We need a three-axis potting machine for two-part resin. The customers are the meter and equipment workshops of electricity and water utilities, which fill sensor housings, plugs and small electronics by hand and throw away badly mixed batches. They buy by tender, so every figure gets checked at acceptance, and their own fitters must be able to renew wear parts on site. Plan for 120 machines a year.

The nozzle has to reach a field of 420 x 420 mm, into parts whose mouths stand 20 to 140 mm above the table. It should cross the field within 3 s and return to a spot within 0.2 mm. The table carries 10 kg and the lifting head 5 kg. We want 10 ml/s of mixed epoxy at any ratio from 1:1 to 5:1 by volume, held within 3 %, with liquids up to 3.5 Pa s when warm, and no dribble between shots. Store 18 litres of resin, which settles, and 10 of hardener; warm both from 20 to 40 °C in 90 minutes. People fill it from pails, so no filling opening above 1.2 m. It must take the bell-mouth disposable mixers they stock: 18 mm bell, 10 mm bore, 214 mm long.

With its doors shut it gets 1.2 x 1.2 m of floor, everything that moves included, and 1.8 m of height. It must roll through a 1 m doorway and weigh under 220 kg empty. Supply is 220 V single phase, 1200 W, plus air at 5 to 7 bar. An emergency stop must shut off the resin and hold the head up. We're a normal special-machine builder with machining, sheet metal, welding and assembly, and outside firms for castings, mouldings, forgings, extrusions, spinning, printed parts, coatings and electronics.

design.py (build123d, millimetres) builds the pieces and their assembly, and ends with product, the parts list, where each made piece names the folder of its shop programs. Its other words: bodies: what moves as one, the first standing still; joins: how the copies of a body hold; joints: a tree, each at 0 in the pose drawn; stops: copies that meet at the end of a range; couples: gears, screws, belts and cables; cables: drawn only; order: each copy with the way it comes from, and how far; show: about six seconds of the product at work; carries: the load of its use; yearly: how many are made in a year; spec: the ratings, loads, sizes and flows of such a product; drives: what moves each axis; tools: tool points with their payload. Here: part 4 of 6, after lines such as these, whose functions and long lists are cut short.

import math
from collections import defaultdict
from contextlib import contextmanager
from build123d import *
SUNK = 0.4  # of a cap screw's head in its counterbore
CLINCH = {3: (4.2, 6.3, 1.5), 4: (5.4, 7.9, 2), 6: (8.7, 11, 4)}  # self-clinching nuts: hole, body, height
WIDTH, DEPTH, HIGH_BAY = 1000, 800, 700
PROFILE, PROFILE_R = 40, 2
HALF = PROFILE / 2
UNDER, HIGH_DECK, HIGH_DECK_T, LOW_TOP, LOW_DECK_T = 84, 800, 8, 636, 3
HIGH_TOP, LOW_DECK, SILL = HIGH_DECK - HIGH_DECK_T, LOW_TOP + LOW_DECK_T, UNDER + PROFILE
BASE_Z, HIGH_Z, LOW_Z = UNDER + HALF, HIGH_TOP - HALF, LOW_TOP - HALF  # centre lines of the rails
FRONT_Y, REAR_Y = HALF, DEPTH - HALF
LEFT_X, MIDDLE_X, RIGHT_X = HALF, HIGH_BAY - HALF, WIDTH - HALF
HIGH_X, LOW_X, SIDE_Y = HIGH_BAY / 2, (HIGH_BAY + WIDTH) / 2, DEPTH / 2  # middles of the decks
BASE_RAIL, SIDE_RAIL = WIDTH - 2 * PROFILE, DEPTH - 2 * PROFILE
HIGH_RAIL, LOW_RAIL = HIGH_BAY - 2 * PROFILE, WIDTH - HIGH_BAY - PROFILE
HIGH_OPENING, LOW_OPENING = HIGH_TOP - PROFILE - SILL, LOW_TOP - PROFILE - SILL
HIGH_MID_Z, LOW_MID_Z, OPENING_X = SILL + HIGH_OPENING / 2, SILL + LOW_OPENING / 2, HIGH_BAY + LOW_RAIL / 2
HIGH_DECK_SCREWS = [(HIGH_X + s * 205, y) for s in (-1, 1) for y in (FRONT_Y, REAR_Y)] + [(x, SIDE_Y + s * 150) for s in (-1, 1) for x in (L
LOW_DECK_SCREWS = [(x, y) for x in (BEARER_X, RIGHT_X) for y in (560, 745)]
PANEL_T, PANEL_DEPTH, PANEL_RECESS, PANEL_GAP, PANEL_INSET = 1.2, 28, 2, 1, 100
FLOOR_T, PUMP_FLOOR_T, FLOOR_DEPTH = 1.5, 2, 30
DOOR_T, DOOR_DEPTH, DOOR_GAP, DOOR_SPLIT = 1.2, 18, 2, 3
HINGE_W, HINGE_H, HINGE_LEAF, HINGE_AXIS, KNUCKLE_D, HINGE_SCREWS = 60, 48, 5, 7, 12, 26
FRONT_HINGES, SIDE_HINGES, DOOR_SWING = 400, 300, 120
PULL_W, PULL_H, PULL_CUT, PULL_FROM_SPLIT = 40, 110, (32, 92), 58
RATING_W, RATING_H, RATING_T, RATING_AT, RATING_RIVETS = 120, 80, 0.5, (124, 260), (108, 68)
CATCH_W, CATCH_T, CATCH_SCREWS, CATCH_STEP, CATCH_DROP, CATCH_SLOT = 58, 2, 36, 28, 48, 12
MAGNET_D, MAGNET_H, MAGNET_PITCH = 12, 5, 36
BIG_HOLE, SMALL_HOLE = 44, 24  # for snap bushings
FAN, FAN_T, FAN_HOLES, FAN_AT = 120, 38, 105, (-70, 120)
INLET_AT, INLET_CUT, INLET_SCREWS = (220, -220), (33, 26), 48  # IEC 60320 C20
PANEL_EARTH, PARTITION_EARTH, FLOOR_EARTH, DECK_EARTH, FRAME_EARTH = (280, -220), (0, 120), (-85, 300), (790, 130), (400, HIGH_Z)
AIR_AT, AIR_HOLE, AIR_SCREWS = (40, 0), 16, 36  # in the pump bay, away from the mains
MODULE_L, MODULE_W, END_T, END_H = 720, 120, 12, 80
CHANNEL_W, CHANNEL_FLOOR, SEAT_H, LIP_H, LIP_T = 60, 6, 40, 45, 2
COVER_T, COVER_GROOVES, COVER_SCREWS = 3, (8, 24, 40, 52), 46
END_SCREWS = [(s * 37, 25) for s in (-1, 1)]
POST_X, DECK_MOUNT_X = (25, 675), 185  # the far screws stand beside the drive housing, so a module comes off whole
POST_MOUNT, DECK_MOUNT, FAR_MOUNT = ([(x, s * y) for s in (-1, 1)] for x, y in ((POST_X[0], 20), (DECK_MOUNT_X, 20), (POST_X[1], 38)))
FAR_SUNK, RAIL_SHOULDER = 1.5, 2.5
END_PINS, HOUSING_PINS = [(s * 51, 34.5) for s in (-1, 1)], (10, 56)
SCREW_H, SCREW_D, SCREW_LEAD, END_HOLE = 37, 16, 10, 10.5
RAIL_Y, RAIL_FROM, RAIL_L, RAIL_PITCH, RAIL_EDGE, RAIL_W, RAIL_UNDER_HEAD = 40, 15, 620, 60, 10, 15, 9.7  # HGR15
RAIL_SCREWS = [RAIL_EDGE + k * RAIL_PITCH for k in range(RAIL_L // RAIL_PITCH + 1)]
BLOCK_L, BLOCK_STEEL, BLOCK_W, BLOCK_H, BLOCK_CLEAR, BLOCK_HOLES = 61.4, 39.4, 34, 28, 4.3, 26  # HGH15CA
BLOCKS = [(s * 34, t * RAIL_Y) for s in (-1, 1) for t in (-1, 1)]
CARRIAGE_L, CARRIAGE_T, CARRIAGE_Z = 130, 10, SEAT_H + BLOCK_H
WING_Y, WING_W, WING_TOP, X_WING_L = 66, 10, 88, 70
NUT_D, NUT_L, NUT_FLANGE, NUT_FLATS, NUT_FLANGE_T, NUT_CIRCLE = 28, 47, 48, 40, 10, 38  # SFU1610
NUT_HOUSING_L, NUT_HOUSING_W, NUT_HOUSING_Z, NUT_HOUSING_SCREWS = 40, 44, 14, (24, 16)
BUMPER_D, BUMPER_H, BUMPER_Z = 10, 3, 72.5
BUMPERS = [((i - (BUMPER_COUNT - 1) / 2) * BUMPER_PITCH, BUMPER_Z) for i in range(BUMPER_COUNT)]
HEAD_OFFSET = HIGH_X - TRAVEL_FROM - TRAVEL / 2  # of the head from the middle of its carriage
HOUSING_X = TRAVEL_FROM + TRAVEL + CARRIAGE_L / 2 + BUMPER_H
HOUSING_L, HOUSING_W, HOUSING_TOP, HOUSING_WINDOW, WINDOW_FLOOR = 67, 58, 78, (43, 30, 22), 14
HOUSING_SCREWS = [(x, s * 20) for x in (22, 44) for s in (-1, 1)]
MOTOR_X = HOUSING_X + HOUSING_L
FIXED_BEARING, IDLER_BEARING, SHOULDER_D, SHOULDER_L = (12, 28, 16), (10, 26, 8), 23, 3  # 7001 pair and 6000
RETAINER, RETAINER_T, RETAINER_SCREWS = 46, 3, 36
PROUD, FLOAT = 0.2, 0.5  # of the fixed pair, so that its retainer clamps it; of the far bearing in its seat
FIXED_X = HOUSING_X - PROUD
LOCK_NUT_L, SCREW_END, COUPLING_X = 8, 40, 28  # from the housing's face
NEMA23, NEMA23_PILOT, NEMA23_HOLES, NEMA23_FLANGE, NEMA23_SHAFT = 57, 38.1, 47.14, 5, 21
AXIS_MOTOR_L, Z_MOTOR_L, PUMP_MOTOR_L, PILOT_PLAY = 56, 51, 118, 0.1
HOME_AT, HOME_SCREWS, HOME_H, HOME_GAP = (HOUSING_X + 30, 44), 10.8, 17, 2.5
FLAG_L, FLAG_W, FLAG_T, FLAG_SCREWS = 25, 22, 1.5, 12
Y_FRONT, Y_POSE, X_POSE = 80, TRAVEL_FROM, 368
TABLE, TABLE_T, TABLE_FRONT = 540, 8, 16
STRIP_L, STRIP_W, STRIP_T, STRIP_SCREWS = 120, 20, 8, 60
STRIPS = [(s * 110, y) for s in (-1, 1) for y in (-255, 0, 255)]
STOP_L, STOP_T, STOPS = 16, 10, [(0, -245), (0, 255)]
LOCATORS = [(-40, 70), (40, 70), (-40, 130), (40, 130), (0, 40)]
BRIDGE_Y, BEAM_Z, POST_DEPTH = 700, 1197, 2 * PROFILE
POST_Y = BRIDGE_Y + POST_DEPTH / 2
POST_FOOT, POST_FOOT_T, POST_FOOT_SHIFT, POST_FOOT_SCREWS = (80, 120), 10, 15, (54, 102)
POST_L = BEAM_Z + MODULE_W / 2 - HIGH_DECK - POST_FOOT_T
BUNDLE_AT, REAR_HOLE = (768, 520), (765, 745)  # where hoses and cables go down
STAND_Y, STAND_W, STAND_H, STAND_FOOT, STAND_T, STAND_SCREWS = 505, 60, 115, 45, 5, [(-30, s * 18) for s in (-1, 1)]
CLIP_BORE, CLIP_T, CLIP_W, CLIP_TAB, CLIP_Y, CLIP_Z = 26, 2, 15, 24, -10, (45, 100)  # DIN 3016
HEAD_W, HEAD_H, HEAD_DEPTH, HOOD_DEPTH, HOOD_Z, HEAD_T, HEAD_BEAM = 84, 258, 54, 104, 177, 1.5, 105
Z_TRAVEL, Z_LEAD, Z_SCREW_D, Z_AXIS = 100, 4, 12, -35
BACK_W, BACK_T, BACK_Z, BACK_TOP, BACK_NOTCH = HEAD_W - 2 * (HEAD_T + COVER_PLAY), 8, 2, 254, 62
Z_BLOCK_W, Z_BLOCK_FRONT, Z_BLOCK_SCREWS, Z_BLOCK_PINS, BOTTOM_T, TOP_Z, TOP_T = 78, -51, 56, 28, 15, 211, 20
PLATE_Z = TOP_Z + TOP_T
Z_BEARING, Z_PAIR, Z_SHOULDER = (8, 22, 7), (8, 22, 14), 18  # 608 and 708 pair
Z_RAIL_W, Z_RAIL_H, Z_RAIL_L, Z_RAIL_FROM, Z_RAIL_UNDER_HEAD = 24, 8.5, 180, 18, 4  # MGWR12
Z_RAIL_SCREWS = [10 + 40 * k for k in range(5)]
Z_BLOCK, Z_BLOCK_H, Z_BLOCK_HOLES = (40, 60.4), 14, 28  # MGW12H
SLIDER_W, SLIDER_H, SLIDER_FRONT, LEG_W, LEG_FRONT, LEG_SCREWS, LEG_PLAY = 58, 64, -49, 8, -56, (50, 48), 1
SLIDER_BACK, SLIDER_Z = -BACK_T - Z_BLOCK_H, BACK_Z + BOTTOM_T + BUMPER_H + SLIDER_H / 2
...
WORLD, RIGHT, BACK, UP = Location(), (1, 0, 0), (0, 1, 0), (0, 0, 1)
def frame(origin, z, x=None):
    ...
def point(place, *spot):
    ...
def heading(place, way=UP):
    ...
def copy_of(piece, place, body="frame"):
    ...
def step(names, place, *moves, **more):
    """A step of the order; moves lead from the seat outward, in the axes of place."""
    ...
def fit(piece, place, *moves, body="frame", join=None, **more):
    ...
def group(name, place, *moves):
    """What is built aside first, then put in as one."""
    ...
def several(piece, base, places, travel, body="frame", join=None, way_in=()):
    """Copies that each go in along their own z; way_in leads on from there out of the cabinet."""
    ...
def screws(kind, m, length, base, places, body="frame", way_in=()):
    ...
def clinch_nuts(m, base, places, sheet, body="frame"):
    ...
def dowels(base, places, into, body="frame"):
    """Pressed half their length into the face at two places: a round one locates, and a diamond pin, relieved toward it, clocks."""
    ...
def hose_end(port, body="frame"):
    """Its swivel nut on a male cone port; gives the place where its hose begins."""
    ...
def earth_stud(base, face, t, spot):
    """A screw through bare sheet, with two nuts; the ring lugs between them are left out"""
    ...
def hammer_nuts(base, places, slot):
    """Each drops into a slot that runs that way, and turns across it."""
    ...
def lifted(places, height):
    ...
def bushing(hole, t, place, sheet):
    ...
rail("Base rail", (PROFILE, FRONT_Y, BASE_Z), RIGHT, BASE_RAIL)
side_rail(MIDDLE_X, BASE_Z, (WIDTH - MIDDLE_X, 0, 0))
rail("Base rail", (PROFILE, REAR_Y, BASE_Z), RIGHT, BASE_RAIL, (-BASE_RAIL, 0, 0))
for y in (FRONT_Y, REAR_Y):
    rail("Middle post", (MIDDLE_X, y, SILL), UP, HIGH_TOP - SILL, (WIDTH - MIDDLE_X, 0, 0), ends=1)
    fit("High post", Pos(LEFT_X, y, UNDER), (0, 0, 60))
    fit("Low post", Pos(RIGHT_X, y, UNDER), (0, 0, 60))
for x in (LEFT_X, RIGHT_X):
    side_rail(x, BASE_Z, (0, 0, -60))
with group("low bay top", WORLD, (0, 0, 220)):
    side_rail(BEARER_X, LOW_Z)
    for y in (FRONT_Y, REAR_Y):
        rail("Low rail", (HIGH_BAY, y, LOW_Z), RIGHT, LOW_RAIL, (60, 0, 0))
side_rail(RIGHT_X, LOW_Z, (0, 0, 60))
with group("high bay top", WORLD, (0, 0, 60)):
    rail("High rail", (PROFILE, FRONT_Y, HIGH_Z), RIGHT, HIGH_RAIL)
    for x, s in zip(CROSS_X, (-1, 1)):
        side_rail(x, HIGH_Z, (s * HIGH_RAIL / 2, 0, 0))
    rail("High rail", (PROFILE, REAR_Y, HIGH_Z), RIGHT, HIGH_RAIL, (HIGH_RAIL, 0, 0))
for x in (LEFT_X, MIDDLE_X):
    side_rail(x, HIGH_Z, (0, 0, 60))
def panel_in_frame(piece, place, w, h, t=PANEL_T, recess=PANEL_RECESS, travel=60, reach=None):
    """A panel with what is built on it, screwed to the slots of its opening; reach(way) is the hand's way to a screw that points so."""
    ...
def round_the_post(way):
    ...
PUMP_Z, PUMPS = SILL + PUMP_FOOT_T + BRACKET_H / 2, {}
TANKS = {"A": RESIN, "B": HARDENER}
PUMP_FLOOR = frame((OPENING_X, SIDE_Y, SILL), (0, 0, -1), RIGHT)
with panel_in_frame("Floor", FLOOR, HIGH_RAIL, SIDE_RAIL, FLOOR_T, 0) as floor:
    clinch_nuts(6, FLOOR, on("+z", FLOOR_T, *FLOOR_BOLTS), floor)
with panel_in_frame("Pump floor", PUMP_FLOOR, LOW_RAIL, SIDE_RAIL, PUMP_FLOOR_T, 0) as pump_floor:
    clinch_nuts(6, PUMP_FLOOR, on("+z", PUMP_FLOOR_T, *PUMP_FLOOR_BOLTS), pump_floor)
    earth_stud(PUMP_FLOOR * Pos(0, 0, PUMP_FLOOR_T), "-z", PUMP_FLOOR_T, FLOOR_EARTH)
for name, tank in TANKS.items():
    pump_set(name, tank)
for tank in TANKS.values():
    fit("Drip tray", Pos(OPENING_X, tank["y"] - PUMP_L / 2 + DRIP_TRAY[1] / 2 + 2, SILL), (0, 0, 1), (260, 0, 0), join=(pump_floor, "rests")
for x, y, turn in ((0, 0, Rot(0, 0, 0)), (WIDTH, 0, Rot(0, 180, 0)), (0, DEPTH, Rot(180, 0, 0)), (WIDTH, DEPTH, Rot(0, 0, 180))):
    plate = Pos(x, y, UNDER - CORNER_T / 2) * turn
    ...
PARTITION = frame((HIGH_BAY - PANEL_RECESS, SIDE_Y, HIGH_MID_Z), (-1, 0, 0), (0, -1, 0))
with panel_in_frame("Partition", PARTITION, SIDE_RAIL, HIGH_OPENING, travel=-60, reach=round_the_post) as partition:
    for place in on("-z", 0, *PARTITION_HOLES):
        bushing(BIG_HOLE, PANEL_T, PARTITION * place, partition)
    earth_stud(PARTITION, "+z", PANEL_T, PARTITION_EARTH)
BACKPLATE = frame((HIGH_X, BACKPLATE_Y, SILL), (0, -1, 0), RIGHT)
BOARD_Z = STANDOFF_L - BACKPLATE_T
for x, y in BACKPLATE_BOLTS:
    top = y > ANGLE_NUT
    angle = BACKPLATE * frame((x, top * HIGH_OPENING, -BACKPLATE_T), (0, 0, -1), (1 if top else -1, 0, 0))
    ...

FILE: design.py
with group("control gear", BACKPLATE, (0, 0, BACKPLATE_Y + 40)):
    backplate = fit("Backplate", BACKPLATE)
    clinch_nuts(4, BACKPLATE, on("-z", -BACKPLATE_T, *BACKPLATE_NUTS), backplate)
    several("Standoff", BACKPLATE, on("+z", -BACKPLATE_T, *BOARD_POSTS), -20, join=(backplate, "press"))
    for piece, length, x, y, devices in (("Device rail", LONG_DIN, 0, DIN_ROW, [(name, x) for name, (row, *_) in DIN_DEVICES.items() for x in row]),
                                         ("Terminal rail", SHORT_DIN, TERMINALS_X, CONTROL_ROW, [("Terminal block", 0)])):
        din = BACKPLATE * Pos(x, y, 0)
        din_rail = fit(piece, din, (0, 0, 20))
        screws("Button", 4, 6, din, on("+z", DIN_T, *((x, 0) for x in din_screws(length))))
        for name, x in devices:
            fit(name, din * Pos(x, 0, 0), (length / 2 - x + 70, 0, 0), join=(din_rail, "clamp"))
    for piece, row, size in (("Axis driver", AXIS_DRIVERS, AXIS_DRIVER), ("Pump driver", PUMP_DRIVERS, PUMP_DRIVER)):
        several(piece, BACKPLATE, on("+z", 0, *((x, DRIVER_ROW) for x in row)), 140)
        screws("Cap", 4, 8, BACKPLATE, on("+z", DRIVER_EAR, *((x, DRIVER_ROW + y) for x in row for _, y in ears(size))))
    controller = BACKPLATE * Pos(CONTROLLER_X, CONTROL_ROW, 0)
    fit("Motion controller", controller, (0, 0, 140))
    screws("Cap", 4, 8, controller, on("+z", DRIVER_EAR, *CONTROLLER_EARS))
    fit("Interface board", BACKPLATE * Pos(BOARD_X, CONTROL_ROW, BOARD_Z), (0, 0, 140))
    screws("Button", 3, 6, BACKPLATE, on("+z", BOARD_Z + BOARD_T, *BOARD_POSTS))
    several("Wiring duct", BACKPLATE, on("+z", 0, *((0, y) for y in DUCT_ROWS)), 140, join=(backplate, "glue"))
    earth_stud(BACKPLATE * Pos(0, 0, -BACKPLATE_T), "+z", BACKPLATE_T, EARTH_STUD)
screws("Button", 6, 12, BACKPLATE, on("+z", 0, *BACKPLATE_BOLTS))

# ---------------------------------------------------------------- Door catches
MAGNETS = []
for catch in (frame((HIGH_X, PROFILE, HIGH_Z), BACK, (-1, 0, 0)), frame((WIDTH - PROFILE, SIDE_Y, LOW_Z), (-1, 0, 0), (0, -1, 0))):
    hammer_nuts(catch, on("+z", 0, *pair(CATCH_SCREWS)), RIGHT)
    with group(f"catch {len(MAGNETS) + 1}", catch, (0, 0, 50)):
        bracket = fit("Catch bracket", catch)
        MAGNETS.append(several("Magnet", catch, on("-z", -CATCH_FACE, *pair(-MAGNET_PITCH, -CATCH_DROP)), 10, join=(bracket, "glue")))
    screws("Button", 6, 12, catch, on("+z", CATCH_T, *pair(CATCH_SCREWS)))

# ---------------------------------------------------------------- Panels
LEFT_PANEL = frame((PANEL_RECESS, SIDE_Y, HIGH_MID_Z), RIGHT, BACK)
with panel_in_frame("Left panel", LEFT_PANEL, SIDE_RAIL, HIGH_OPENING, travel=90, reach=round_the_post):
    fit("Cooling fan", LEFT_PANEL * Pos(*FAN_AT, PANEL_T), (0, 0, 30))
    screws("Cap", 4, 45, LEFT_PANEL, on("-z", 0, *corners(FAN_HOLES, about=FAN_AT)))
    several("Nut M4", LEFT_PANEL, on("+z", PANEL_T + FAN_T, *corners(FAN_HOLES, about=FAN_AT)), 12)
    earth_stud(LEFT_PANEL, "+z", PANEL_T, PANEL_EARTH)
    several("Mains inlet", LEFT_PANEL, on("-z", 0, INLET_AT), INLET_L + 5)
    screws("Button", 3, 10, LEFT_PANEL, on("-z", -3, *pair(INLET_SCREWS, INLET_AT[1], INLET_AT[0])))
    several("Inlet boot", LEFT_PANEL, on("-z", 0, INLET_AT), -INLET_L - 5)
    several("Nut M3", LEFT_PANEL, on("+z", PANEL_T + BOOT_WALL, *pair(INLET_SCREWS, INLET_AT[1], INLET_AT[0])), 50)

for piece, x, y, z, inward, w, h in (("Rear panel", HIGH_X, DEPTH, HIGH_MID_Z, -1, HIGH_RAIL, HIGH_OPENING), ("Small panel", OPENING_X, 0, LOW_MID_Z, 1, LOW_RAIL, LOW_OPENING),
                                     ("Air panel", OPENING_X, DEPTH, LOW_MID_Z, -1, LOW_RAIL, LOW_OPENING)):
    place = frame((x, y + inward * PANEL_RECESS, z), (0, inward, 0), (-inward, 0, 0))
    with panel_in_frame(piece, place, w, h, travel=90, reach=lambda way: (LOW_RAIL + 100, 0, 0) if x == OPENING_X else (0, 0, HIGH_OPENING)):
        if piece == "Air panel":
            REGULATOR = place * Pos(*AIR_AT, PANEL_T)
            fit("Air regulator", REGULATOR, (0, 0, 40))
            screws("Button", 4, 8, place, on("-z", 0, *AIR_BOLTS))
            several("Air switch", REGULATOR, AIR_SWITCH_PORT, PIPE_NOSE + 4)

# ---------------------------------------------------------------- Decks
CONSOLE = Pos(LOW_X, 0, LOW_DECK)
hammer_nuts(WORLD, on("+x", PROFILE, FRAME_EARTH), BACK)  # earth of the frame: the nut's teeth bite through the anodising
screws("Button", 6, 10, WORLD, on("+x", PROFILE, FRAME_EARTH))
for x, y in HIGH_DECK_SCREWS:
    hammer_nuts(WORLD, on("+z", HIGH_TOP, (x, y)), RIGHT if y in (FRONT_Y, REAR_Y) else BACK)
high_deck = fit("High deck", Pos(0, 0, HIGH_TOP), (0, 0, 30))
screws("Countersunk", 6, 16, WORLD, on("+z", HIGH_DECK, *HIGH_DECK_SCREWS))
bushing(SMALL_HOLE, HIGH_DECK_T, Pos(*Y_CABLE_HOLE, HIGH_DECK), high_deck)
hammer_nuts(WORLD, on("+z", LOW_TOP, *LOW_DECK_SCREWS, *((LOW_X + x, y) for x, y in CONSOLE_SCREWS)), BACK)
with group("low deck", WORLD, (0, 0, 200)):  # its clinch nuts are of hardened stainless steel
    low_deck = fit("Low deck", Pos(0, 0, LOW_TOP))
    clinch_nuts(6, WORLD, on("-z", LOW_TOP, *(spot for tank in TANKS.values() for spot in rim_screws(tank, (LOW_X, tank["y"])))), low_deck)
    clinch_nuts(4, WORLD, on("-z", LOW_TOP, *pair(STRIP_EARS, CONSOLE_STRIP_Y, LOW_X)), low_deck)
    earth_stud(Pos(0, 0, LOW_DECK), "-z", LOW_DECK_T, DECK_EARTH)
    several("Stirrer socket", WORLD, on("+z", LOW_DECK, STIRRER_HOLE), 20)
    several("Panel nut M20", WORLD, on("-z", LOW_TOP, STIRRER_HOLE), 16)
screws("Button", 6, 12, WORLD, on("+z", LOW_DECK, *LOW_DECK_SCREWS))
for hole, spot in ((BIG_HOLE, BUNDLE_AT), (BIG_HOLE, CONSOLE_HOLE), (SMALL_HOLE, REAR_HOLE)):
    bushing(hole, LOW_DECK_T, Pos(*spot, LOW_DECK), low_deck)

# ---------------------------------------------------------------- Tanks and stirrer
CONE_Z, PROBES, RETURNS = LOW_DECK + BOTTOM_SHEET - CONE_H, {}, {}
OUTLET_Z = CONE_Z - BOTTOM_SHEET - SOCKET_L + 12
SUCTION_Z = PUMP_Z + PUMP_TAIL - TAIL_GRIP
SUCTION_L = OUTLET_Z - BALL_VALVE_L - TEE_L - STRAINER_L + TAIL_GRIP - SUCTION_Z
LID = Pos(LOW_X, RESIN["y"], RESIN["top"]) * Rot(0, 0, LID_TURN)
SWITCH_BRACKET_AT = LID * Rot(0, 0, SWITCH_ANGLE) * Pos(RESIN["d"] / 2, 0, 0)
LID_SWITCH = SWITCH_BRACKET_AT * on("+x", SWITCH_BRACKET[0], (0, SWITCH_Z))[0]
for (name, tank), word in zip(TANKS.items(), ("Resin", "Hardener")):
    centre = Pos(LOW_X, tank["y"], 0)
    hose = fit("Suction hose", centre * Pos(0, 0, SUCTION_Z), (0, 0, 30), join=(PUMPS[name]["case"], "press"))  # pushed on both tails, then clipped
    for z in (TAIL_GRIP / 2, SUCTION_L - TAIL_GRIP / 2):
        fit("Hose clip", centre * Pos(0, 0, SUCTION_Z + z), (0, 0, SUCTION_L - z + 10), join=(hose, "clamp"))
    with group(f"tank {name}", WORLD, (0, 0, 400)):  # TIG seams, before the heater goes on
        bottom = fit(f"{word} bottom", centre * Pos(0, 0, CONE_Z))
        fit("Outlet socket", centre * Pos(0, 0, CONE_Z - BOTTOM_SHEET), (0, 0, -10), join=(bottom, "weld"))
        wall = centre * Pos(0, 0, LOW_DECK + BOTTOM_SHEET) * Rot(0, 0, LID_TURN)
        shell = fit(f"{word} shell", wall, (0, 0, 20), join=(bottom, "weld"))
        PROBES[name] = [wall * place for place in lifted(probe_places(tank), PROBE_SOCKET_L)]
        several("Probe socket", WORLD, PROBES[name], 10, join=(shell, "weld"))
        if tank is RESIN:
            fit("Switch bracket", SWITCH_BRACKET_AT, (20, 0, 0), join=(shell, "weld"))
        fit(f"{word} heater", centre * Pos(0, 0, CONE_Z), (0, 0, -90), join=(bottom, "glue"))
        outlet = centre * Pos(0, 0, OUTLET_Z)
        tee = outlet * Pos(0, 0, -BALL_VALVE_L)
        fit("Ball valve", outlet, (0, 0, -20))
        fit("Suction tee", tee, (0, 0, -20))
        fit("Strainer", tee * Pos(0, 0, -TEE_L), (0, 0, -20), join=(hose, "press"))
        for piece, place in zip(("Level switch", "Tank thermocouple"), PROBES[name]):
            fit(piece, place, (0, 0, PROBE_SOCKET_L + PROBE_REACH + 6))
    screws("Button", 6, 12, centre, on("+z", LOW_DECK + BOTTOM_SHEET, *rim_screws(tank)))
    RETURNS[name] = hose_end(tee * TEE_BRANCH[0])
fit("Lid switch", LID_SWITCH, (0, 0, SWITCH_NOSE + 4))
several("Panel nut M12", LID_SWITCH, on("-z", -SWITCH_BRACKET_T), SWITCH_NOSE - SWITCH_BRACKET_T + 0.5, way_in=[(0, 0, 40)])

HARDENER_LID, FLIP, GEARMOTOR = Pos(LOW_X, HARDENER["y"], HARDENER["top"]), Rot(180, 0, 0), LID * Pos(0, -GEARHEAD_OFFSET, 0)
with group("stirrer lid", WORLD, (0, 0, OUTPUT_L + SHAFT_L + 20)):
    lid = fit("Resin lid", LID * Pos(0, 0, -LID_T) * FLIP)
    lid_nuts = radial(RESIN["d"] + 2 * (LID_PLAY + LID_T), -LID_T - LID_SCREW_Z, LID_SCREW_ANGLES)
    for s in (-1, 1):
        fit("Lid grip", LID * Pos(0, s * GRIP_Y, GRIP_H) * FLIP, (0, 0, -20), join=(lid, "weld"))
    clinch_nuts(4, LID, lid_nuts, lid)  # of hardened stainless steel, as the low deck's
    screws("Cap", 4, 10, LID, lifted(lid_nuts, CLINCH[4][2]))  # they stay in, as pins for the shell's notches
    stirrer_motor = [copy_of("Gearmotor", GEARMOTOR), copy_of("Gearmotor shaft", LID, "stirrer")]
    step(stirrer_motor, LID, (0, 0, OUTPUT_L + 10))
    with group("seal plate", LID, (0, 0, -OUTPUT_L - 10)):
        seal_plate = fit("Seal plate", LID * Pos(0, 0, -LID_T))
        fit("Lip seal", LID * Pos(0, 0, -LID_T), (0, 0, 12), join=(seal_plate, "press"))
    screws("Cap", 6, 90, LID, on("+z", GEARHEAD_H, *LID_BOLTS))
    sleeve = LID * Pos(0, 0, -OUTPUT_L)
    fit("Shaft sleeve", sleeve, (0, 0, -SLEEVE_L), body="stirrer")
    with group("stirrer", LID, (0, 0, -SLEEVE_L)):
        stirrer_shaft = fit("Stirrer shaft", sleeve, body="stirrer")
        for turn in (0, 180):
            blade = sleeve * Rot(0, 0, turn) * frame((SHAFT_D / 2, BLADE_T / 2, BLADE_LIFT - SHAFT_L), (0, -1, 0), RIGHT)
            fit("Stirrer blade", blade, (20, 0, 0), body="stirrer", join=(stirrer_shaft, "weld"))
    screws("Set", 6, 8, sleeve, on("+x", SHAFT_D / 2 - FLAT_DEPTH + 8, *SLEEVE_BOLTS), "stirrer")
JOINS.append([lid, "Resin shell-1", "rests"])
several("Filler plug", LID, on("+z", 0, FILLER_AT), 14, join=(lid, "snap"))
STIRRER_PLUG = Pos(*STIRRER_HOLE, LOW_DECK + PLUG_AT)
fit("Stirrer plug", STIRRER_PLUG, (0, 0, 15))
with group("hardener lid", WORLD, (0, 0, 30)):
    lid = fit("Hardener lid", HARDENER_LID * Pos(0, 0, -LID_T) * FLIP)
    fit("Lid grip", HARDENER_LID * Pos(0, 0, GRIP_H) * FLIP, (0, 0, -20), join=(lid, "weld"))
JOINS.append([lid, "Hardener shell-1", "rests"])


# ---------------------------------------------------------------- Linear modules
def bearing(piece, place, travel, housing, turning):
    """Both rings go in together; the inner one turns with its shaft."""
    rings = copy_of(f"{piece} outer ring", place, housing), copy_of(f"{piece} inner ring", place, turning)
    step(rings, place, (0, 0, travel))
    return rings


def linear_module(base, pose, body, turning, carriage_piece):
    """Builds a module, with its carriage at pose; gives the copies that the product names."""
    def axis(x, turn=0):
        return base * on("+x", x, (0, SCREW_H))[0] * Rot(0, 0, turn)

    extrusion = fit("Module base", base)
    dowels(base, on("-x", END_T, *END_PINS), extrusion)
    with group(f"{body} drive end", base, (0, 0, 80)):
        housing = fit("Drive housing", base * Pos(HOUSING_X, 0, 0))
        dowels(base, on("-z", CHANNEL_FLOOR, *((HOUSING_X + x, 0) for x in HOUSING_PINS)), housing)
    screws("Countersunk", 5, 16, base, on("-z", 0, *((HOUSING_X + x, y) for x, y in HOUSING_SCREWS)))
    for s in (-1, 1):
        guide = base * Pos(RAIL_FROM, s * RAIL_Y, SEAT_H)
        fit("Guide rail", guide, (0, 0, 50))
        screws("Cap", 4, 16, guide, on("+z", RAIL_UNDER_HEAD, *((x, 0) for x in RAIL_SCREWS)))
    for x, y in reversed(BLOCKS):
        seated = base * Pos(pose + x, y, SEAT_H)
        step([copy_of(piece, seated, body) for piece in ("Guide block", "Block seals")], base, (-pose - x - BLOCK_L / 2, 0, 0))
    bearing("Fixed bearing", axis(FIXED_X), -25, "frame", turning)
    retainer = axis(FIXED_X - RETAINER_T)
    fit("Bearing retainer", retainer, (0, 0, -20))
    screws("Cap", 4, 10, retainer, on("-z", 0, *corners(RETAINER_SCREWS)))
    with group(f"{body} ball screw", base, (-SCREW_END - 10, 0, 0)):
        screw, nut = copy_of("Ball screw", axis(0), turning), copy_of("Ball nut", axis(pose + NUT_HOUSING_L / 2, 90), body)
        step([screw, nut], base)
        fit("Nut housing", base * Pos(pose, 0, 0), (-pose - NUT_HOUSING_L, 0, 0), body=body)
        screws("Cap", 5, 20, base, on("+x", pose + NUT_HOUSING_L / 2 + NUT_FLANGE_T, *NUT_SCREWS), body)
        _, inner = bearing("Idler bearing", axis(END_T + FLOAT - IDLER_BEARING[2]), -15, "frame", turning)
    JOINS.append([inner, screw, "press"])  # on a k5 journal; the outer ring floats
    fit("Lock nut M12", axis(LOCK_X), (0, 0, HOUSING_L), body=turning)
    coupling = fit("Shaft coupling", axis(HOUSING_X + COUPLING_X), (0, 0, HOUSING_L - COUPLING_X + 2), body=turning, join=(screw, "clamp"))
    motor = base * frame((MOTOR_X, 0, SCREW_H), (-1, 0, 0), BACK)
    stator, rotor = copy_of("Axis motor", motor), copy_of("Axis motor shaft", motor, turning)
    step([stator, rotor], motor, (0, 0, -NEMA23_SHAFT - 10))
    JOINS.append([coupling, rotor, "clamp"])
    screws("Cap", 4, 12, motor, on("-z", -NEMA23_FLANGE, *corners(NEMA23_HOLES)))
    far = several("Bumper", base, on("+x", HOUSING_X, *BUMPERS), -10, join=(housing, "glue"))
    switch = base * Pos(*HOME_AT, SEAT_H)
    fit("Home switch", switch, (0, 0, 45))
    screws("Cap", 3, 22, switch, on("+z", HOME_H, *((0, y) for y, _ in pair(HOME_SCREWS))))
    moving = base * Pos(pose, 0, 0)
    slide = fit(carriage_piece, moving, (0, 0, 30), body=body)
    for m, length, spots in ((4, 10, BLOCK_SCREWS), (5, 12, corners(*NUT_HOUSING_SCREWS))):
        screws("Cap", m, length, moving, on("+z", CARRIAGE_Z + CARRIAGE_T - m - SUNK, *spots), body)
    fit("Home flag", moving * Pos(CARRIAGE_L / 2, 0, 0), (5, 0, 0), (0, 0, 30), body=body)
    screws("Cap", 3, 6, moving, on("+x", CARRIAGE_L / 2 + FLAG_T, *FLAG_BOLTS), body)
    with group(f"{body} idler end", base, (-20, 0, 0)):
        idler = fit("Idler plate", base)
        near = several("Bumper", base, on("-x", END_T, *BUMPERS), -10, join=(idler, "glue"))
    end = base * Pos(MODULE_L, 0, 0) * Rot(0, 0, 180)
    fit("End plate", end, (MODULE_L - END_T - MOTOR_X - AXIS_MOTOR_L - 5, 0, 0))
    for plate in (base, end):
        screws("Cap", 5, 16, plate, on("-x", 5 + SUNK, *END_SCREWS))
    return dict(base=base, pose=pose, body=body, turning=turning, by=[stator, rotor], unit=[screw, nut], stops=[[slide, near[0]], [slide, far[0]]])


def mounted_module(base, near_mount, screw_l, pose, body, turning, carriage_piece):
    """Built and aligned on the bench, bolted on as one, then covered."""
    with group(f"{body} module", base, (0, 0, 30)):
        module = linear_module(base, pose, body, turning, carriage_piece)
    screws("Countersunk", 6, screw_l, base, on("+z", CHANNEL_FLOOR, *near_mount))
    screws("Cap", 6, 40, base, on("+z", SEAT_H - 6 - FAR_SUNK, *FAR_MOUNT))
    fit("Module cover", base * Pos(0, 0, END_H), (0, 0, 30))
    screws("Button", 4, 10, base, on("+z", END_H + COVER_T, *COVER_HOLES))
    return module


Y_MODULE, X_MODULE = frame((HIGH_X, Y_FRONT, HIGH_DECK), UP, BACK), frame((0, BRIDGE_Y, BEAM_Z), (0, -1, 0), RIGHT)
AXES = {"Y": mounted_module(Y_MODULE, DECK_MOUNT, 12, Y_POSE, "table", "table screw", "Table carriage")}

# ---------------------------------------------------------------- Table
TABLE_AT = Pos(HIGH_X, TABLE_FRONT + TABLE / 2, HIGH_DECK + WING_TOP)
fit("Table", TABLE_AT, (0, 0, 30), body="table")
screws("Countersunk", 5, 16, TABLE_AT, on("+z", TABLE_T, *TABLE_BOLTS), "table")
several("Locating strip", TABLE_AT, on("+z", TABLE_T, *STRIPS), 20, "table")
several("Stop block", TABLE_AT, on("+z", TABLE_T, *STOPS), 20, "table")
screws("Cap", 4, 16, TABLE_AT, on("+z", TABLE_T + STRIP_T, *STRIP_BOLTS) + on("+z", TABLE_T + STOP_T, *STOPS), "table")
screws("Cap", 4, 8, TABLE_AT, on("+z", TABLE_T, *LOCATORS), "table")

# ---------------------------------------------------------------- Bridge
for x, turn in zip(POST_X, (0, 180)):
    foot = Pos(x, POST_Y, HIGH_DECK) * Rot(0, 0, turn)
    with group(f"post at {x}", WORLD, (0, 0, 30)):
        fit("Bridge post", foot * Pos(0, 0, POST_FOOT_T))
        fit("Post foot", foot, (0, 0, -20))
        screws("Countersunk", 8, 30, foot, on("-z", 0, *POST_CORES))
screws("Cap", 6, 16, WORLD, on("+z", HIGH_DECK + POST_FOOT_T, *POST_BOLTS))
hammer_nuts(X_MODULE, on("+z", 0, *POST_MOUNT, *FAR_MOUNT), BACK)
AXES["X"] = mounted_module(X_MODULE, POST_MOUNT, 16, X_POSE - HEAD_OFFSET, "carriage", "cross screw", "Head carriage")  # the post feet's play squares it to Y
STAND = Pos(HIGH_BAY, STAND_Y, HIGH_DECK)
fit("Hose stand", STAND, (0, 0, 30))
screws("Button", 6, 12, STAND, on("+z", STAND_T, *STAND_SCREWS))
for z in CLIP_Z:
    fit("Line clip", STAND * Pos(0, CLIP_Y, z), (10, 0, 0))
screws("Button", 6, 10, STAND, on("+x", CLIP_T, *CLIP_BOLTS))

# ---------------------------------------------------------------- Head
HEAD = Pos(X_POSE, BRIDGE_Y - WING_TOP, BEAM_Z - HEAD_BEAM)
LIFT_MOTOR, SLIDER = HEAD * Pos(0, Z_MOTOR_Y, PLATE_Z) * Rot(0, 0, 90), HEAD * Pos(0, 0, SLIDER_Z)


def lift_axis(z):
    return HEAD * Pos(0, Z_AXIS, z)


fit("Back plate", HEAD, (0, -20, 0), body="carriage")
screws("Countersunk", 5, 16, HEAD, on("-y", -BACK_T, *BACK_BOLTS), "carriage")
lift_rail = HEAD * frame((0, -BACK_T, Z_RAIL_FROM), (0, -1, 0), UP)
fit("Wide rail", lift_rail, (0, 0, 20), body="carriage")
screws("Cap", 4, 10, lift_rail, on("+z", Z_RAIL_UNDER_HEAD, *((x, 0) for x in Z_RAIL_SCREWS)), "carriage")
fit("Wide guide block", lift_rail * Pos(SLIDER_Z - Z_RAIL_FROM, 0, 0), (-80, 0, 0), body="slide")
several("Fork switch", HEAD, on("-y", -BACK_T, Z_HOME_AT), 20, "carriage")
screws("Cap", 3, 10, HEAD, on("-y", -BACK_T - 4, *Z_HOME_BOLTS), "carriage")
with group("lift spindle", HEAD, (0, -60, 0)):
    lift_screw, lift_nut = copy_of("Lift ball screw", lift_axis(0), "lift screw"), copy_of("Lift ball nut", lift_axis(SLIDER_Z + SLIDER_H / 2), "slide")
    step([lift_screw, lift_nut], HEAD)
    slider = fit("Slider", SLIDER, (0, 0, -90), body="slide")
    dowels(SLIDER, on("-y", LEG_FRONT, *pair(LEG_SCREWS[0])), slider, "slide")
    screws("Button", 4, 16, lift_axis(SLIDER_Z), on("+z", SLIDER_H / 2 + Z_NUT_FLANGE_T, *Z_NUT_SCREWS), "slide")
    fit("Lift flag", SLIDER * Pos(SLIDER_W / 2, 0, 0), (10, 0, 0), body="slide")
    screws("Cap", 3, 6, SLIDER, on("+x", SLIDER_W / 2 + FLAG_T, *Z_FLAG_BOLTS), "slide")
    with group("top bearing", HEAD, (0, 0, 70)):
        dowels(HEAD, on("+y", -BACK_T, *TOP_PINS), fit("Top block", HEAD, body="carriage"), "carriage")
        brake = copy_of("Brake", lift_axis(TOP_Z), "carriage")
        step([brake, copy_of("Brake hub", lift_axis(TOP_Z), "lift screw")], HEAD, (0, 0, -20))
        screws("Cap", 2.5, 10, lift_axis(TOP_Z), on("-z", -5.5, *pair(BRAKE_SCREWS)), "carriage")
        for place in on("-z", TOP_Z, *pair(2 * BUFFER_X, Z_AXIS)):
            buffer = [copy_of(piece, HEAD * place, "carriage") for piece in ("Buffer", "Buffer tip")]
            step(buffer, HEAD, (0, 0, -10))
        bearing("Lift bearing", lift_axis(PLATE_Z - Z_PAIR[2]), 20, "carriage", "lift screw")
    fit("Lock nut M8", lift_axis(PLATE_Z), (0, 0, 30), body="lift screw")
    _, inner = bearing("Foot bearing", lift_axis(Z_SCREW_FOOT + FLOAT - Z_BEARING[2]), -15, "carriage", "lift screw")
    with group("bottom block", HEAD, (0, 0, -20)):
        bottom_block = fit("Bottom block", HEAD, body="carriage")
        dowels(HEAD, on("+y", -BACK_T, *BOTTOM_PINS), bottom_block, "carriage")
        bumpers = several("Bumper", HEAD, on("-z", Z_SCREW_FOOT, *pair(2 * (SLIDER_W / 2 - BUMPER_D / 2), Z_AXIS)), -10, "carriage", (bottom_block, "glue"))
    JOINS.append([inner, lift_screw, "press"])  # on a k5 journal; the outer ring floats
screws("Cap", 3, 25, SLIDER, on("-y", SLIDER_FRONT + 5, *corners(Z_BLOCK_HOLES)), "slide")
screws("Cap", 5, 16, HEAD, on("+y", 0, *BOTTOM_BOLTS, *TOP_BOLTS), "carriage")
with group("lift motor", HEAD, (0, 0, 70)):
    fit("Motor plate", HEAD * Pos(0, 0, PLATE_Z), body="carriage")
    lift_stator, lift_rotor = copy_of("Lift motor", LIFT_MOTOR, "carriage"), copy_of("Lift motor shaft", LIFT_MOTOR, "lift motor")
    step([lift_stator, lift_rotor], HEAD, (0, 0, -30))
    screws("Cap", 4, 16, LIFT_MOTOR, on("-z", -NEMA23_FLANGE, *corners(NEMA23_HOLES)), "carriage")
    several("Nut M4", LIFT_MOTOR, on("+z", MOTOR_PLATE_T, *corners(NEMA23_HOLES)), 10, "carriage")
screws("Cap", 4, 12, HEAD, on("+z", PLATE_Z + MOTOR_PLATE_T, *MOTOR_PLATE_BOLTS), "carriage")
pulleys = []
for y, turn, body in ((Z_AXIS, -90, "lift screw"), (Z_MOTOR_Y, 0, "lift motor")):
    wheel = HEAD * Pos(0, y, PLATE_Z + PULLEY_Z) * Rot(0, 0, turn)
    pulleys.append(fit("Pulley", wheel, (0, 0, 20), body=body))
    screws("Set", 3, 6, wheel, radial(QUARTER_INCH + 2 * 6, PULLEY_HUB / 2, (0, 90)), body)
belt = fit("Belt", HEAD * Pos(0, (Z_AXIS + Z_MOTOR_Y) / 2, PLATE_Z + PULLEY_Z + PULLEY_HUB + 1.5), body="carriage", in_place="wound")
TURN_SENSOR = HEAD * Pos(TURN_SENSOR_X, Z_AXIS, PLATE_Z + MOTOR_PLATE_T)
fit("Turn sensor", TURN_SENSOR, (0, 0, 20), body="carriage")
screws("Cap", 3, 10, TURN_SENSOR, on("+z", TURN_SENSOR_T, *pair(TURN_SENSOR_SCREWS)), "carriage")
SOLENOID = HEAD * Pos(0, SOLENOID_Y, HEAD_H)
with group("head cover", HEAD, (0, -12, 0), (0, 0, HEAD_H + 10)):
    fit("Head hood", HEAD, body="carriage")
    fit("Head cover", HEAD, (0, -20, 0), body="carriage", join=("Head hood-1", "weld"))  # TIG, before the powder coat
    clinch_nuts(3, HEAD, on("-z", HEAD_H - HEAD_T, *pair(SOLENOID_SCREWS, SOLENOID_Y)), "Head cover-1", "carriage")
    fit("Lead grommet", HEAD * Pos(*LEAD_HOLE, HEAD_H), (0, 0, 10), body="carriage", join=("Head hood-1", "snap"))
    several("Head connector", HEAD, on("+z", HEAD_H, GLAND_AT), 20, "carriage")
    several("Panel nut M20", HEAD, on("-z", HEAD_H - HEAD_T, GLAND_AT), 90, "carriage")
    step([copy_of(piece, SOLENOID, "carriage") for piece in ("Solenoid valve", "Solenoid coil", "Solenoid silencer")], HEAD, (0, 0, 40))
    screws("Cap", 3, 25, SOLENOID, on("+z", SOLENOID_H, *pair(SOLENOID_SCREWS)), "carriage")
screws("Button", 3, 6, HEAD, on("+x", HEAD_W / 2, *COVER_BOLTS) + on("-x", -HEAD_W / 2, *COVER_BOLTS), "carriage")
fit("Valve plate", HEAD, (0, -20, 0), body="slide")
screws("Cap", 4, 12, SLIDER, on("-y", LEG_FRONT - VALVE_PLATE_T + 4 + SUNK, *corners(*LEG_SCREWS)), "slide")

# ---------------------------------------------------------------- Twin valve
VALVE, SIDES, VALVES = HEAD * Pos(0, LEG_FRONT - VALVE_PLATE_T - VALVE_D / 2, VALVE_Z), {"A": -1, "B": 1}, {}

with group("valve", VALVE, (0, -30, 0)):
    fluid_block = fit("Fluid block", VALVE, body="slide")
    dowels(VALVE, on("+y", VALVE_D / 2, *pair(VALVE_PINS, VALVE_PIN_Z)), fluid_block, "slide")
    seats = several("Valve seat", VALVE, on("+z", 0, *STEMS), -SEAT_TOP - 2, "slide", (fluid_block, "press"))
    several("Stem O-ring", VALVE, on("+z", FLUID_H - POCKET_DEPTH + STEM_RING_ROOM / 2, *STEMS), 10, "slide")
    several("Stem gland", VALVE, on("+z", (FLUID_H + CYLINDER_Z) / 2, *STEMS), 10, "slide")
    with group("cylinder", VALVE, (0, 0, 15)):
        cylinder = fit("Cylinder block", VALVE, body="slide")
        several("Stem O-ring", VALVE, on("-z", CYLINDER_Z + POCKET_DEPTH - STEM_RING_ROOM / 2, *STEMS), 10, "slide")
    for (name, s), sleeve in zip(SIDES.items(), seats):
        centre, body = VALVE * Pos(s * STEM_X, 0, 0), f"stem {name}"
        stem = fit("Valve stem", centre * Pos(0, 0, STEM_Z), (0, 0, -PISTON_Z - 10), body=body)
        with group(f"piston {name}", VALVE, (0, 0, 25)):  # screwed on with thread lock, a driver in each slot
            piston = fit("Piston", centre * Pos(0, 0, PISTON_Z), body=body)
            fit("Piston O-ring", centre * Pos(0, 0, PISTON_Z + PISTON_RING_Z), (0, 0, 12), body=body)
        VALVES[name] = dict(centre=centre, stem=stem, seat=sleeve, piston=piston, elbows=[])
    fit("Cap gasket", VALVE * Pos(0, 0, CYLINDER_Z + CYLINDER_H - SQUEEZE / 2), (0, 0, 10), body="slide")
    fit("Cylinder cap", VALVE * Pos(0, 0, CAP_Z), (0, 0, 10), body="slide")
    screws("Countersunk", 3, 10, VALVE, on("+z", CAP_Z + CAP_T, *corners(*CAP_SCREWS)), "slide")
    fit("Nose gasket", VALVE * Pos(0, 0, NOSE_T - SQUEEZE / 2), (0, 0, -15), body="slide")
    fit("Nose", VALVE, (0, 0, -15), body="slide")
    screws("Countersunk", 4, 12, VALVE, on("-z", 0, *NOSE_BOLTS), "slide")
    for name, s in SIDES.items():
        for z, lean in zip(AIR_PORT_Z, (55, 0)):
            elbow = VALVE * frame((s * VALVE_W / 2, 0, z), (s, 0, 0), (0, s, 0)) * Rot(0, 0, -s * lean)
            fit("Air elbow", elbow, (0, 0, 20), body="slide")
            VALVES[name]["elbows"].append(elbow * on("+y", ELBOW_L, (0, ELBOW_Z))[0])
        cock = VALVE * frame((s * VALVE_W / 2, 0, INLET_Z), (s, 0, 0), (0, s, 0))
        parts = [copy_of("Cock body", cock, "slide"), copy_of("Cock handle", cock, f"cock {name}")]
        step(parts, cock, (0, 0, 20))
        VALVES[name].update(cock=cock, parts=parts, inlet=hose_end(cock * COCK_TOP[0], "slide"))
screws("Cap", 5, 40, VALVE, on("-y", 7 - VALVE_D / 2, *((0, z) for z in VALVE_SCREW_Z)), "slide")
MIXER = VALVE * Pos(0, 0, -NOSE_L - BELL_GAP)
with group("mixer", VALVE, (0, 0, -NOSE_L - SPIGOT_L - 4)):
    step([copy_of("Mixer tube", MIXER, "slide"), copy_of("Mixer elements", MIXER * Pos(0, 0, MIXER_TIP - MIXER_L), "slide")], VALVE)
    fit("Mixer nut", VALVE * Pos(0, 0, -MIXER_NUT_GAP), (0, 0, -MIXER_L - 20), body="slide")

# ---------------------------------------------------------------- Console
CONSOLE_LID, CONSOLE_STRIP, CONSOLE_LEADS = CONSOLE * SLOPE.location, CONSOLE * Pos(0, CONSOLE_STRIP_Y, 0), []


def control(piece, place, m=16, behind=BUTTON_L, under="Legend holder", turn=0):
    """A round panel device with what lies under its bezel, and its nut."""
    if under:
        fit(under, place * Rot(0, 0, turn), (0, 0, 10))
    fit(piece, place, (0, 0, behind + 10))
    several(f"Panel nut M{m}", place, on("-z", -CONSOLE_T), behind)
    CONSOLE_LEADS.append(place * Pos(0, 0, -behind))


def snapped(pieces, place, behind, sheet):
    """The fixing clips that come with display and temperature controllers are drawn as barbs"""
    names = [copy_of(piece, place) for piece in pieces]
    step(names, place, (0, 0, behind + 10))
    JOINS.append([names[0], sheet, "snap"])
    CONSOLE_LEADS.append(place * Pos(0, 0, -behind))


fit("Barrier strip", CONSOLE_STRIP, (0, 0, 30))
screws("Cap", 4, 12, CONSOLE_STRIP, on("+z", 5, *pair(STRIP_EARS)))
with group("console", WORLD, (0, 0, 40)):
    shell = fit("Console shell", CONSOLE)
    clinch_nuts(3, CONSOLE_LID, on("-z", -2 * CONSOLE_T, *LID_SCREWS), shell)
    for place in on("-y", 0, *METERS):
        snapped(["Temperature controller"], CONSOLE * place, METER_L, shell)
    for place in on("-y", 0, *HEAT_BUTTONS, STIR_BUTTON):
        control("Red button", CONSOLE * place)
    for place in on("-y", 0, *ALARM_LAMPS):
        control("Alarm lamp", CONSOLE * place, turn=180)
    control("Speed knob", CONSOLE * on("-y", 0, SPEED_KNOB)[0], under=None)
    control("Emergency stop button", CONSOLE * on("-y", 0, STOP_BUTTON)[0], 22, STOP_L_BEHIND, "Stop ring")
screws("Button", 6, 16, CONSOLE, on("+z", CONSOLE_T, *CONSOLE_SCREWS))
with group("console lid", WORLD, (0, 0, 70)):
    lid = fit("Console lid", CONSOLE_LID)
    for piece, place in zip(("Green button", "Red button", "Red button", "Red button", "Green button"), on("+z", 0, *SLOPE_BUTTONS)):
        control(piece, CONSOLE_LID * place)
    control("Start button", CONSOLE_LID * Pos(*START_BUTTON, 0), 22, STOP_L_BEHIND, "Large legend holder")
    snapped(["Rocker switch"], CONSOLE_LID * Pos(*ROCKER_AT, 0), ROCKER_L, lid)
    snapped(["Text display", "Display keypad"], CONSOLE_LID * Pos(*DISPLAY_AT, 0), DISPLAY_L, lid)
screws("Button", 3, 6, CONSOLE_LID, on("+z", 0, *LID_SCREWS))

# ---------------------------------------------------------------- Doors
DOORS = {}


def door_pair(names, pieces, magnets, centre, inward, w, h, hinges):
    inward, side = Vector(inward), Vector(inward).cross(Vector(UP))
    for name, piece, s, magnet in zip(names, pieces, (1, -1), magnets):
        place = frame(Vector(centre) - side * s * w / 2, inward, side * s)
        hammer_nuts(place, on("-z", 0, *hinge_screws(-HALF, hinges)), BACK)
        with group(name, place, (0, 0, -40)):
            leaf = fit(piece, place, body=name)
            several("Door pull", place, on("-z", 0, (w / 2 - PULL_FROM_SPLIT, 0)), 20, name, (leaf, "snap"))
            if piece == "Right door":
                fit("Rating plate", place * Pos(*RATING_AT, -RATING_T), (0, 0, -10), body=name)
                several("Rivet", place, on("-z", -RATING_T, *corners(*RATING_RIVETS, RATING_AT)), 10, name)
            for t in (-1, 1):
                hinge = place * Pos(0, t * hinges / 2, 0)
                leaves = [copy_of("Hinge door leaf", hinge, name), copy_of("Hinge frame leaf", hinge)]
                step(leaves, place, (0, 0, -20))
            screws("Button", 6, 16, place, on("-z", -HINGE_LEAF, *hinge_screws(HALF, hinges)), name)
            several("Nut M6", place, on("+z", DOOR_T, *hinge_screws(HALF, hinges)), 20, name)
        screws("Button", 6, 16, place, on("-z", -HINGE_LEAF, *hinge_screws(-HALF, hinges)))
        DOORS[name] = dict(place=place, shut=[leaf, magnet], open=leaves)


door_pair(("left door", "right door"), ("Left door", "Right door"), MAGNETS[0], (HIGH_X, 0, HIGH_MID_Z), BACK, HIGH_RAIL, HIGH_OPENING, FRONT_HINGES)
door_pair(("front side door", "rear side door"), ("Side door", "Side door"), MAGNETS[1], (WIDTH, SIDE_Y, LOW_MID_Z), (-1, 0, 0), SIDE_RAIL, LOW_OPENING, SIDE_HINGES)


# ---------------------------------------------------------------- Cover strips in the outer slots
def strips(member_copy, out, start, end, hinges=None):
    """From start to end on a member's face; hinges = (middle, pitch) parts it."""
    along = (Vector(end) - Vector(start)).normalized()
    marks = [0, (Vector(end) - Vector(start)).length]
    if hinges:
        marks[1:1] = [hinges[0] - start[2] + s * hinges[1] / 2 + t * HINGE_H / 2 for s in (-1, 1) for t in (-1, 1)]
    for a, b in zip(marks[::2], marks[1::2]):
        fit(f"Slot strip {round(b - a)} mm", frame(Vector(start) + along * a, out, along.cross(Vector(out))), (0, 0, 10), join=(member_copy, "snap"))


FRONT_DOORS, SIDE_DOORS = (HIGH_MID_Z, FRONT_HINGES), (LOW_MID_Z, SIDE_HINGES)
for k, (y, out) in enumerate(((0, (0, -1, 0)), (DEPTH, BACK)), 1):
    middle, hinged = (FRONT_Y, REAR_Y)[k - 1], FRONT_DOORS if y == 0 else None
    strips(f"High post-{k}", out, (LEFT_X, y, UNDER), (LEFT_X, y, HIGH_TOP), hinged)
    strips(f"Middle post-{k}", out, (MIDDLE_X, y, SILL), (MIDDLE_X, y, HIGH_TOP), hinged)
    strips(f"Low post-{k}", out, (RIGHT_X, y, UNDER), (RIGHT_X, y, LOW_TOP))
    for piece, x, length, z in (("Base rail", PROFILE, BASE_RAIL, BASE_Z), ("High rail", PROFILE, HIGH_RAIL, HIGH_Z), ("Low rail", HIGH_BAY, LOW_RAIL, LOW_Z)):
        strips(f"{piece}-{k}", out, (x, y, z), (x + length, y, z))
    strips(f"High post-{k}", (-1, 0, 0), (0, middle, UNDER), (0, middle, HIGH_TOP))
    strips(f"Low post-{k}", RIGHT, (WIDTH, middle, UNDER), (WIDTH, middle, LOW_TOP), SIDE_DOORS)
    x, top = POST_X[k - 1], BEAM_Z + MODULE_W / 2
    strips(f"Bridge post-{k}", (0, -1, 0), (x, BRIDGE_Y, top - POST_L), (x, BRIDGE_Y, top - MODULE_W))
    for s, t in corners(2):
        strips(f"Bridge post-{k}", (s, 0, 0), (x + s * HALF, POST_Y + t * HALF, top - POST_L), (x + s * HALF, POST_Y + t * HALF, top))
for k, place in enumerate(PLACES["Side rail"], 1):
    x, y, z = point(place, 0, 0, 0)
    s = -1 if x == LEFT_X else 1
    if x in (LEFT_X, RIGHT_X) or (x, z) == (MIDDLE_X, HIGH_Z):
        strips(f"Side rail-{k}", (s, 0, 0), (x + s * HALF, y, z), (x + s * HALF, y + SIDE_RAIL, z))


# ================================================================ Hoses and cables
CABLES = []
BLACK, GREY, EARTH, CLEAR_TUBE, BRAID = "black rubber", "grey plastic", "#7aa52a plastic", "#a9adb0 plastic", "#8d8678 plastic"


def cable(d, finish, *spots, body="frame"):
    """Straight runs from spot to spot, with a bend of 3.4 diameters at each corner."""
    spots = [Vector(s) for s in spots]
    spots = [b for a, b in zip([None, *spots], spots) if a is None or (b - a).length > 0.01]
    ways = [(b - a).normalized() for a, b in zip(spots, spots[1:])]
    through = [(spots[0], ways[0])]
    for k, (a, b) in enumerate(zip(ways, ways[1:]), 1):
        room = min((spots[k] - through[-1][0]).length, (spots[k + 1] - spots[k]).length)
        cut = min(3.4 * d * math.tan(math.radians(a.get_angle(b)) / 2), room)
        through += [(p, way) for p, way in ((spots[k] - a * cut, a), (spots[k] + b * cut, b)) if (p - through[-1][0]).length > 0.5]
    through = [*(t for t in through if (t[0] - spots[-1]).length > 0.5), (spots[-1], ways[-1])]
    CABLES.append({"d": d, "finish": finish, "through": [[body, list(p), list(way)] for p, way in through]})


def twin(d, finish, apart, *spots, body="frame"):
    """Both leads of a device, side by side."""
    for s in (-0.5, 0.5):
        cable(d, finish, *(Vector(spot) + Vector(apart) * s for spot in spots), body=body)


def arch(d, finish, start, *spots, then=None):
    """A free loop from start = (body, place) through (body, point) spots; it ends in a place, or goes on into the last cable."""
    body, place = start
    points = [(body, Vector(point(place, 0, 0, 0))), *((b, Vector(p)) for b, p in spots)]
    tail = [[then[0], point(then[1], 0, 0, 0), heading(then[1], (0, 0, -1))]] if then else CABLES.pop()["through"]
    line = [p for _, p in points] + [Vector(tail[0][1])]
    ways = [Vector(heading(place)), *(((b - a).normalized() + (c - b).normalized()).normalized() for a, b, c in zip(line, line[1:], line[2:]))]
    CABLES.append({"d": d, "finish": finish, "through": [[b, list(p), list(way)] for (b, p), way in zip(points, ways)] + tail})


def gear(x, y, z):
    return point(BACKPLATE, x, y, z)


def bundle(dx, dy, z):
    return (BUNDLE_AT[0] + dx, BUNDLE_AT[1] + dy, z)


def din(name, k=0, dx=0):
    row, _, h, _ = DIN_DEVICES[name]
    return row[k] + dx, DIN_ROW - h / 2


def driver(k, end):
    """The top (1) or bottom (-1) of driver k: X, Y, Z, pump A, pump B."""
    return (*AXIS_DRIVERS, *PUMP_DRIVERS)[k], DRIVER_ROW + end * ((AXIS_DRIVER if k < 3 else PUMP_DRIVER)[1] / 2 - 11)


def controller_port(dx):
    return CONTROLLER_X + dx, CONTROL_ROW + CONTROLLER[1] / 2


def terminal(dx, end=1):
    return TERMINALS_X + dx, CONTROL_ROW + end * TERMINAL_ROW[1] / 2


def board_plug(name):
    """On the plug, in line with the nearest slot of the duct."""
    return round((BOARD_X + BOARD_PLUGS[name]) / DUCT_PITCH) * DUCT_PITCH, CONTROL_ROW + BOARD_PLUG_Y


UPPER, LOWER = DUCT_ROWS
LANE_X, LOOP_X, BAY_LANE = -HIGH_X + 48, DUCT_L / 2 + 30, HIGH_BAY + 28


def into(duct, port, z, lane=0):
    """From a terminal through the nearest slot into a duct."""
    return [gear(*port, z), gear(port[0], duct + lane, z)]


def link(d, finish, duct, a, b, z, lane=0):
    cable(d, finish, *into(duct, a, z, lane), *reversed(into(duct, b, z, lane)))


def cross(d, finish, a, b, z, side, lane=0):
    """From a terminal on the upper duct round the ducts' end to one on the lower."""
    cable(d, finish, *into(UPPER, a, z, lane), gear(side, UPPER + lane, z), gear(side, LOWER + lane, z), *reversed(into(LOWER, b, z, lane)))


def to_pump_bay(duct, port, z, lane=0):
    """Along a duct and out through the partition."""
    spots = into(duct, port, z, lane)
    return [*spots, (BAY_LANE, *spots[-1][1:])]


def low_run(port, z, drop=0):
    """From under the terminals through the partition's lowest bushing."""
    start = gear(*port, z)
    return [start, (*start[:2], PARTITION_Z[2] + drop - 8), (HIGH_BAY - 80, start[1], PARTITION_Z[2] + drop), (BAY_LANE + 12, start[1], PARTITION_Z[2] + drop)]


# Earth: the inlet's goes to a stud beside it, and from there to the earth block, which has a terminal for each other wire
inlet, panel_stud, earth_block = point(LEFT_PANEL, *INLET_AT, INLET_L), point(LEFT_PANEL, *PANEL_EARTH, 16), din("Earth block")
cable(3, EARTH, (*inlet[:2], inlet[2] - 4), (62, inlet[1], inlet[2] - 4), (62, *panel_stud[1:]), panel_stud)
entry = into(UPPER, earth_block, 14, -12)
cable(3, EARTH, panel_stud, (46, panel_stud[1], panel_stud[2] + 20), (46, entry[1][1], 480), (46, *entry[1][1:]), *reversed(entry))
stud, entry = gear(*EARTH_STUD, 14), into(UPPER, earth_block, 26, -14)
cable(3, EARTH, *entry, (54, *entry[1][1:]), (54, entry[1][1] - 14, stud[2] + 30), (stud[0], entry[1][1] - 14, stud[2]), stud)
entry = into(UPPER, earth_block, 32, 14)
cable(3, EARTH, *entry, (56, *entry[1][1:]), (60, FRAME_EARTH[0], entry[1][2] + 60), (60, *FRAME_EARTH), (PROFILE + 3.3, *FRAME_EARTH))
stud, entry = point(PARTITION, *PARTITION_EARTH, 16), into(UPPER, earth_block, 32, 10)
cable(3, EARTH, *entry, (644, *entry[1][1:]), (654, *stud[1:]), stud)
for lane, end in ((-14, (*DECK_EARTH, LOW_DECK - 16)), (-10, (STIRRER_HOLE[0] + 6, STIRRER_HOLE[1], LOW_DECK - CONNECTOR_L[0])), (-6, point(PUMP_FLOOR, *FLOOR_EARTH, PUMP_FLOOR_T - 16))):
    entry = to_pump_bay(UPPER, earth_block, 14, lane)
    cable(3, EARTH, *entry, (BAY_LANE, end[1] + 40, entry[-1][2]), (*end[:2], entry[-1][2]), end)
link(3, EARTH, UPPER, earth_block, din("Logic supply"), 6, 16)
link(3, EARTH, UPPER, earth_block, din("Drive supply"), 20, 16)
# Mains
entry = into(UPPER, din("Circuit breaker"), 20, -6)
cable(6, BLACK, inlet, (76, *inlet[1:]), (76, inlet[1], 320), (52, 540, 420), (52, entry[1][1], 480), (52, *entry[1][1:]), *reversed(entry))
link(4, BLACK, UPPER, din("Circuit breaker"), din("Logic supply"), 10)
link(5, BLACK, UPPER, din("Circuit breaker"), din("Contactor"), 30)
link(5, BLACK, UPPER, din("Contactor"), din("Drive supply", 0, 20), 20, -6)
HEAT_RELAYS = [din("Heater relay", 0), din("Heater relay", 1), din("Pump heater relay")]
for k, relay in enumerate(HEAT_RELAYS):
    link(4, BLACK, UPPER, din("Contactor"), relay, 10, -3 * k)
link(4, BLACK, UPPER, din("Contactor"), din("Stirrer controller"), 10, 4)
# 24 V and the stop circuit
link(3, GREY, UPPER, din("Logic supply"), din("Stop relay"), 20, 6)
link(3, GREY, UPPER, din("Stop relay"), din("Contactor"), 30, 8)
link(3, GREY, UPPER, din("Logic supply"), din("Contactor"), 24, 2)
cross(3, GREY, din("Logic supply"), controller_port(-80), 30, LANE_X, 4)
cross(3, GREY, din("Stop relay"), board_plug("supply"), 18, LANE_X, -8)
cross(3, GREY, din("Stop relay"), terminal(40), 10, LOOP_X, 8)
for k, relay in enumerate(HEAT_RELAYS):
    cross(2.5, GREY, relay, terminal(20 * k - 20), 30, LOOP_X, -4 * k)
cross(4, GREY, din("Stirrer controller"), terminal(-40), 24, LOOP_X, 12)  # run, speed and the lid switch
fan = point(LEFT_PANEL, FAN_AT[0] + FAN / 2, FAN_AT[1], 30)
entry = into(UPPER, din("Logic supply"), 24, 10)
twin(1.6, GREY, (1.2, 1.2, 1.2), *entry, (46, *entry[1][1:]), (46, fan[1] + 40, entry[1][2]), (fan[0], fan[1] + 20, fan[2]), fan)
# Drivers: 48 V from above, step and direction from below
for k in range(5):
    link(4, BLACK, UPPER, din("Drive supply", 0, -20 * (k % 2)), driver(k, 1), 30 - 10 * (k % 3), 2 * k)
    link(3, GREY, LOWER, controller_port((20, -40, 0, 40, 60)[k] if k != 1 else 80), driver(k, -1), 30, 3 * k - 6)
link(4, GREY, LOWER, controller_port(-20), board_plug("logic"), 18, 6)
link(4, GREY, LOWER, board_plug("field"), terminal(-40), 18, 4)
link(4, GREY, LOWER, controller_port(-60), terminal(0), 10, 8)
link(5, BLACK, LOWER, driver(2, -1), terminal(-20), 12, -6)

# Table and cross axes: motor and home switch
HOME_LEAD, MOTOR_LEAD = (HOME_AT[0] + 7, HOME_AT[1], SEAT_H + 12), (MOTOR_X + 44, NEMA23 / 2, SCREW_H + 14)
AXIS_LEADS = [(6, BLACK, [MOTOR_LEAD], -4), (3, GREY, [HOME_LEAD, (HOME_LEAD[0] + 22, *HOME_LEAD[1:])], 5)]


def axis_port(d, k):
    return (driver(k, -1), 14) if d > 3 else (board_plug("field"), 18)


for d, finish, lead, dx in AXIS_LEADS:
    lead, hole, entry = [point(Y_MODULE, *spot) for spot in lead], (Y_CABLE_HOLE[0] + dx, Y_CABLE_HOLE[1]), into(LOWER, *axis_port(d, 1), 4)
    cable(d, finish, *lead, (hole[0], *lead[-1][1:]), (*hole, lead[-1][2]), (*hole, 720), (49, hole[1], 720), (49, hole[1], entry[1][2] + 60), (49, entry[1][1], entry[1][2] + 60), (49, *entry[1][1:]), *reversed(entry))
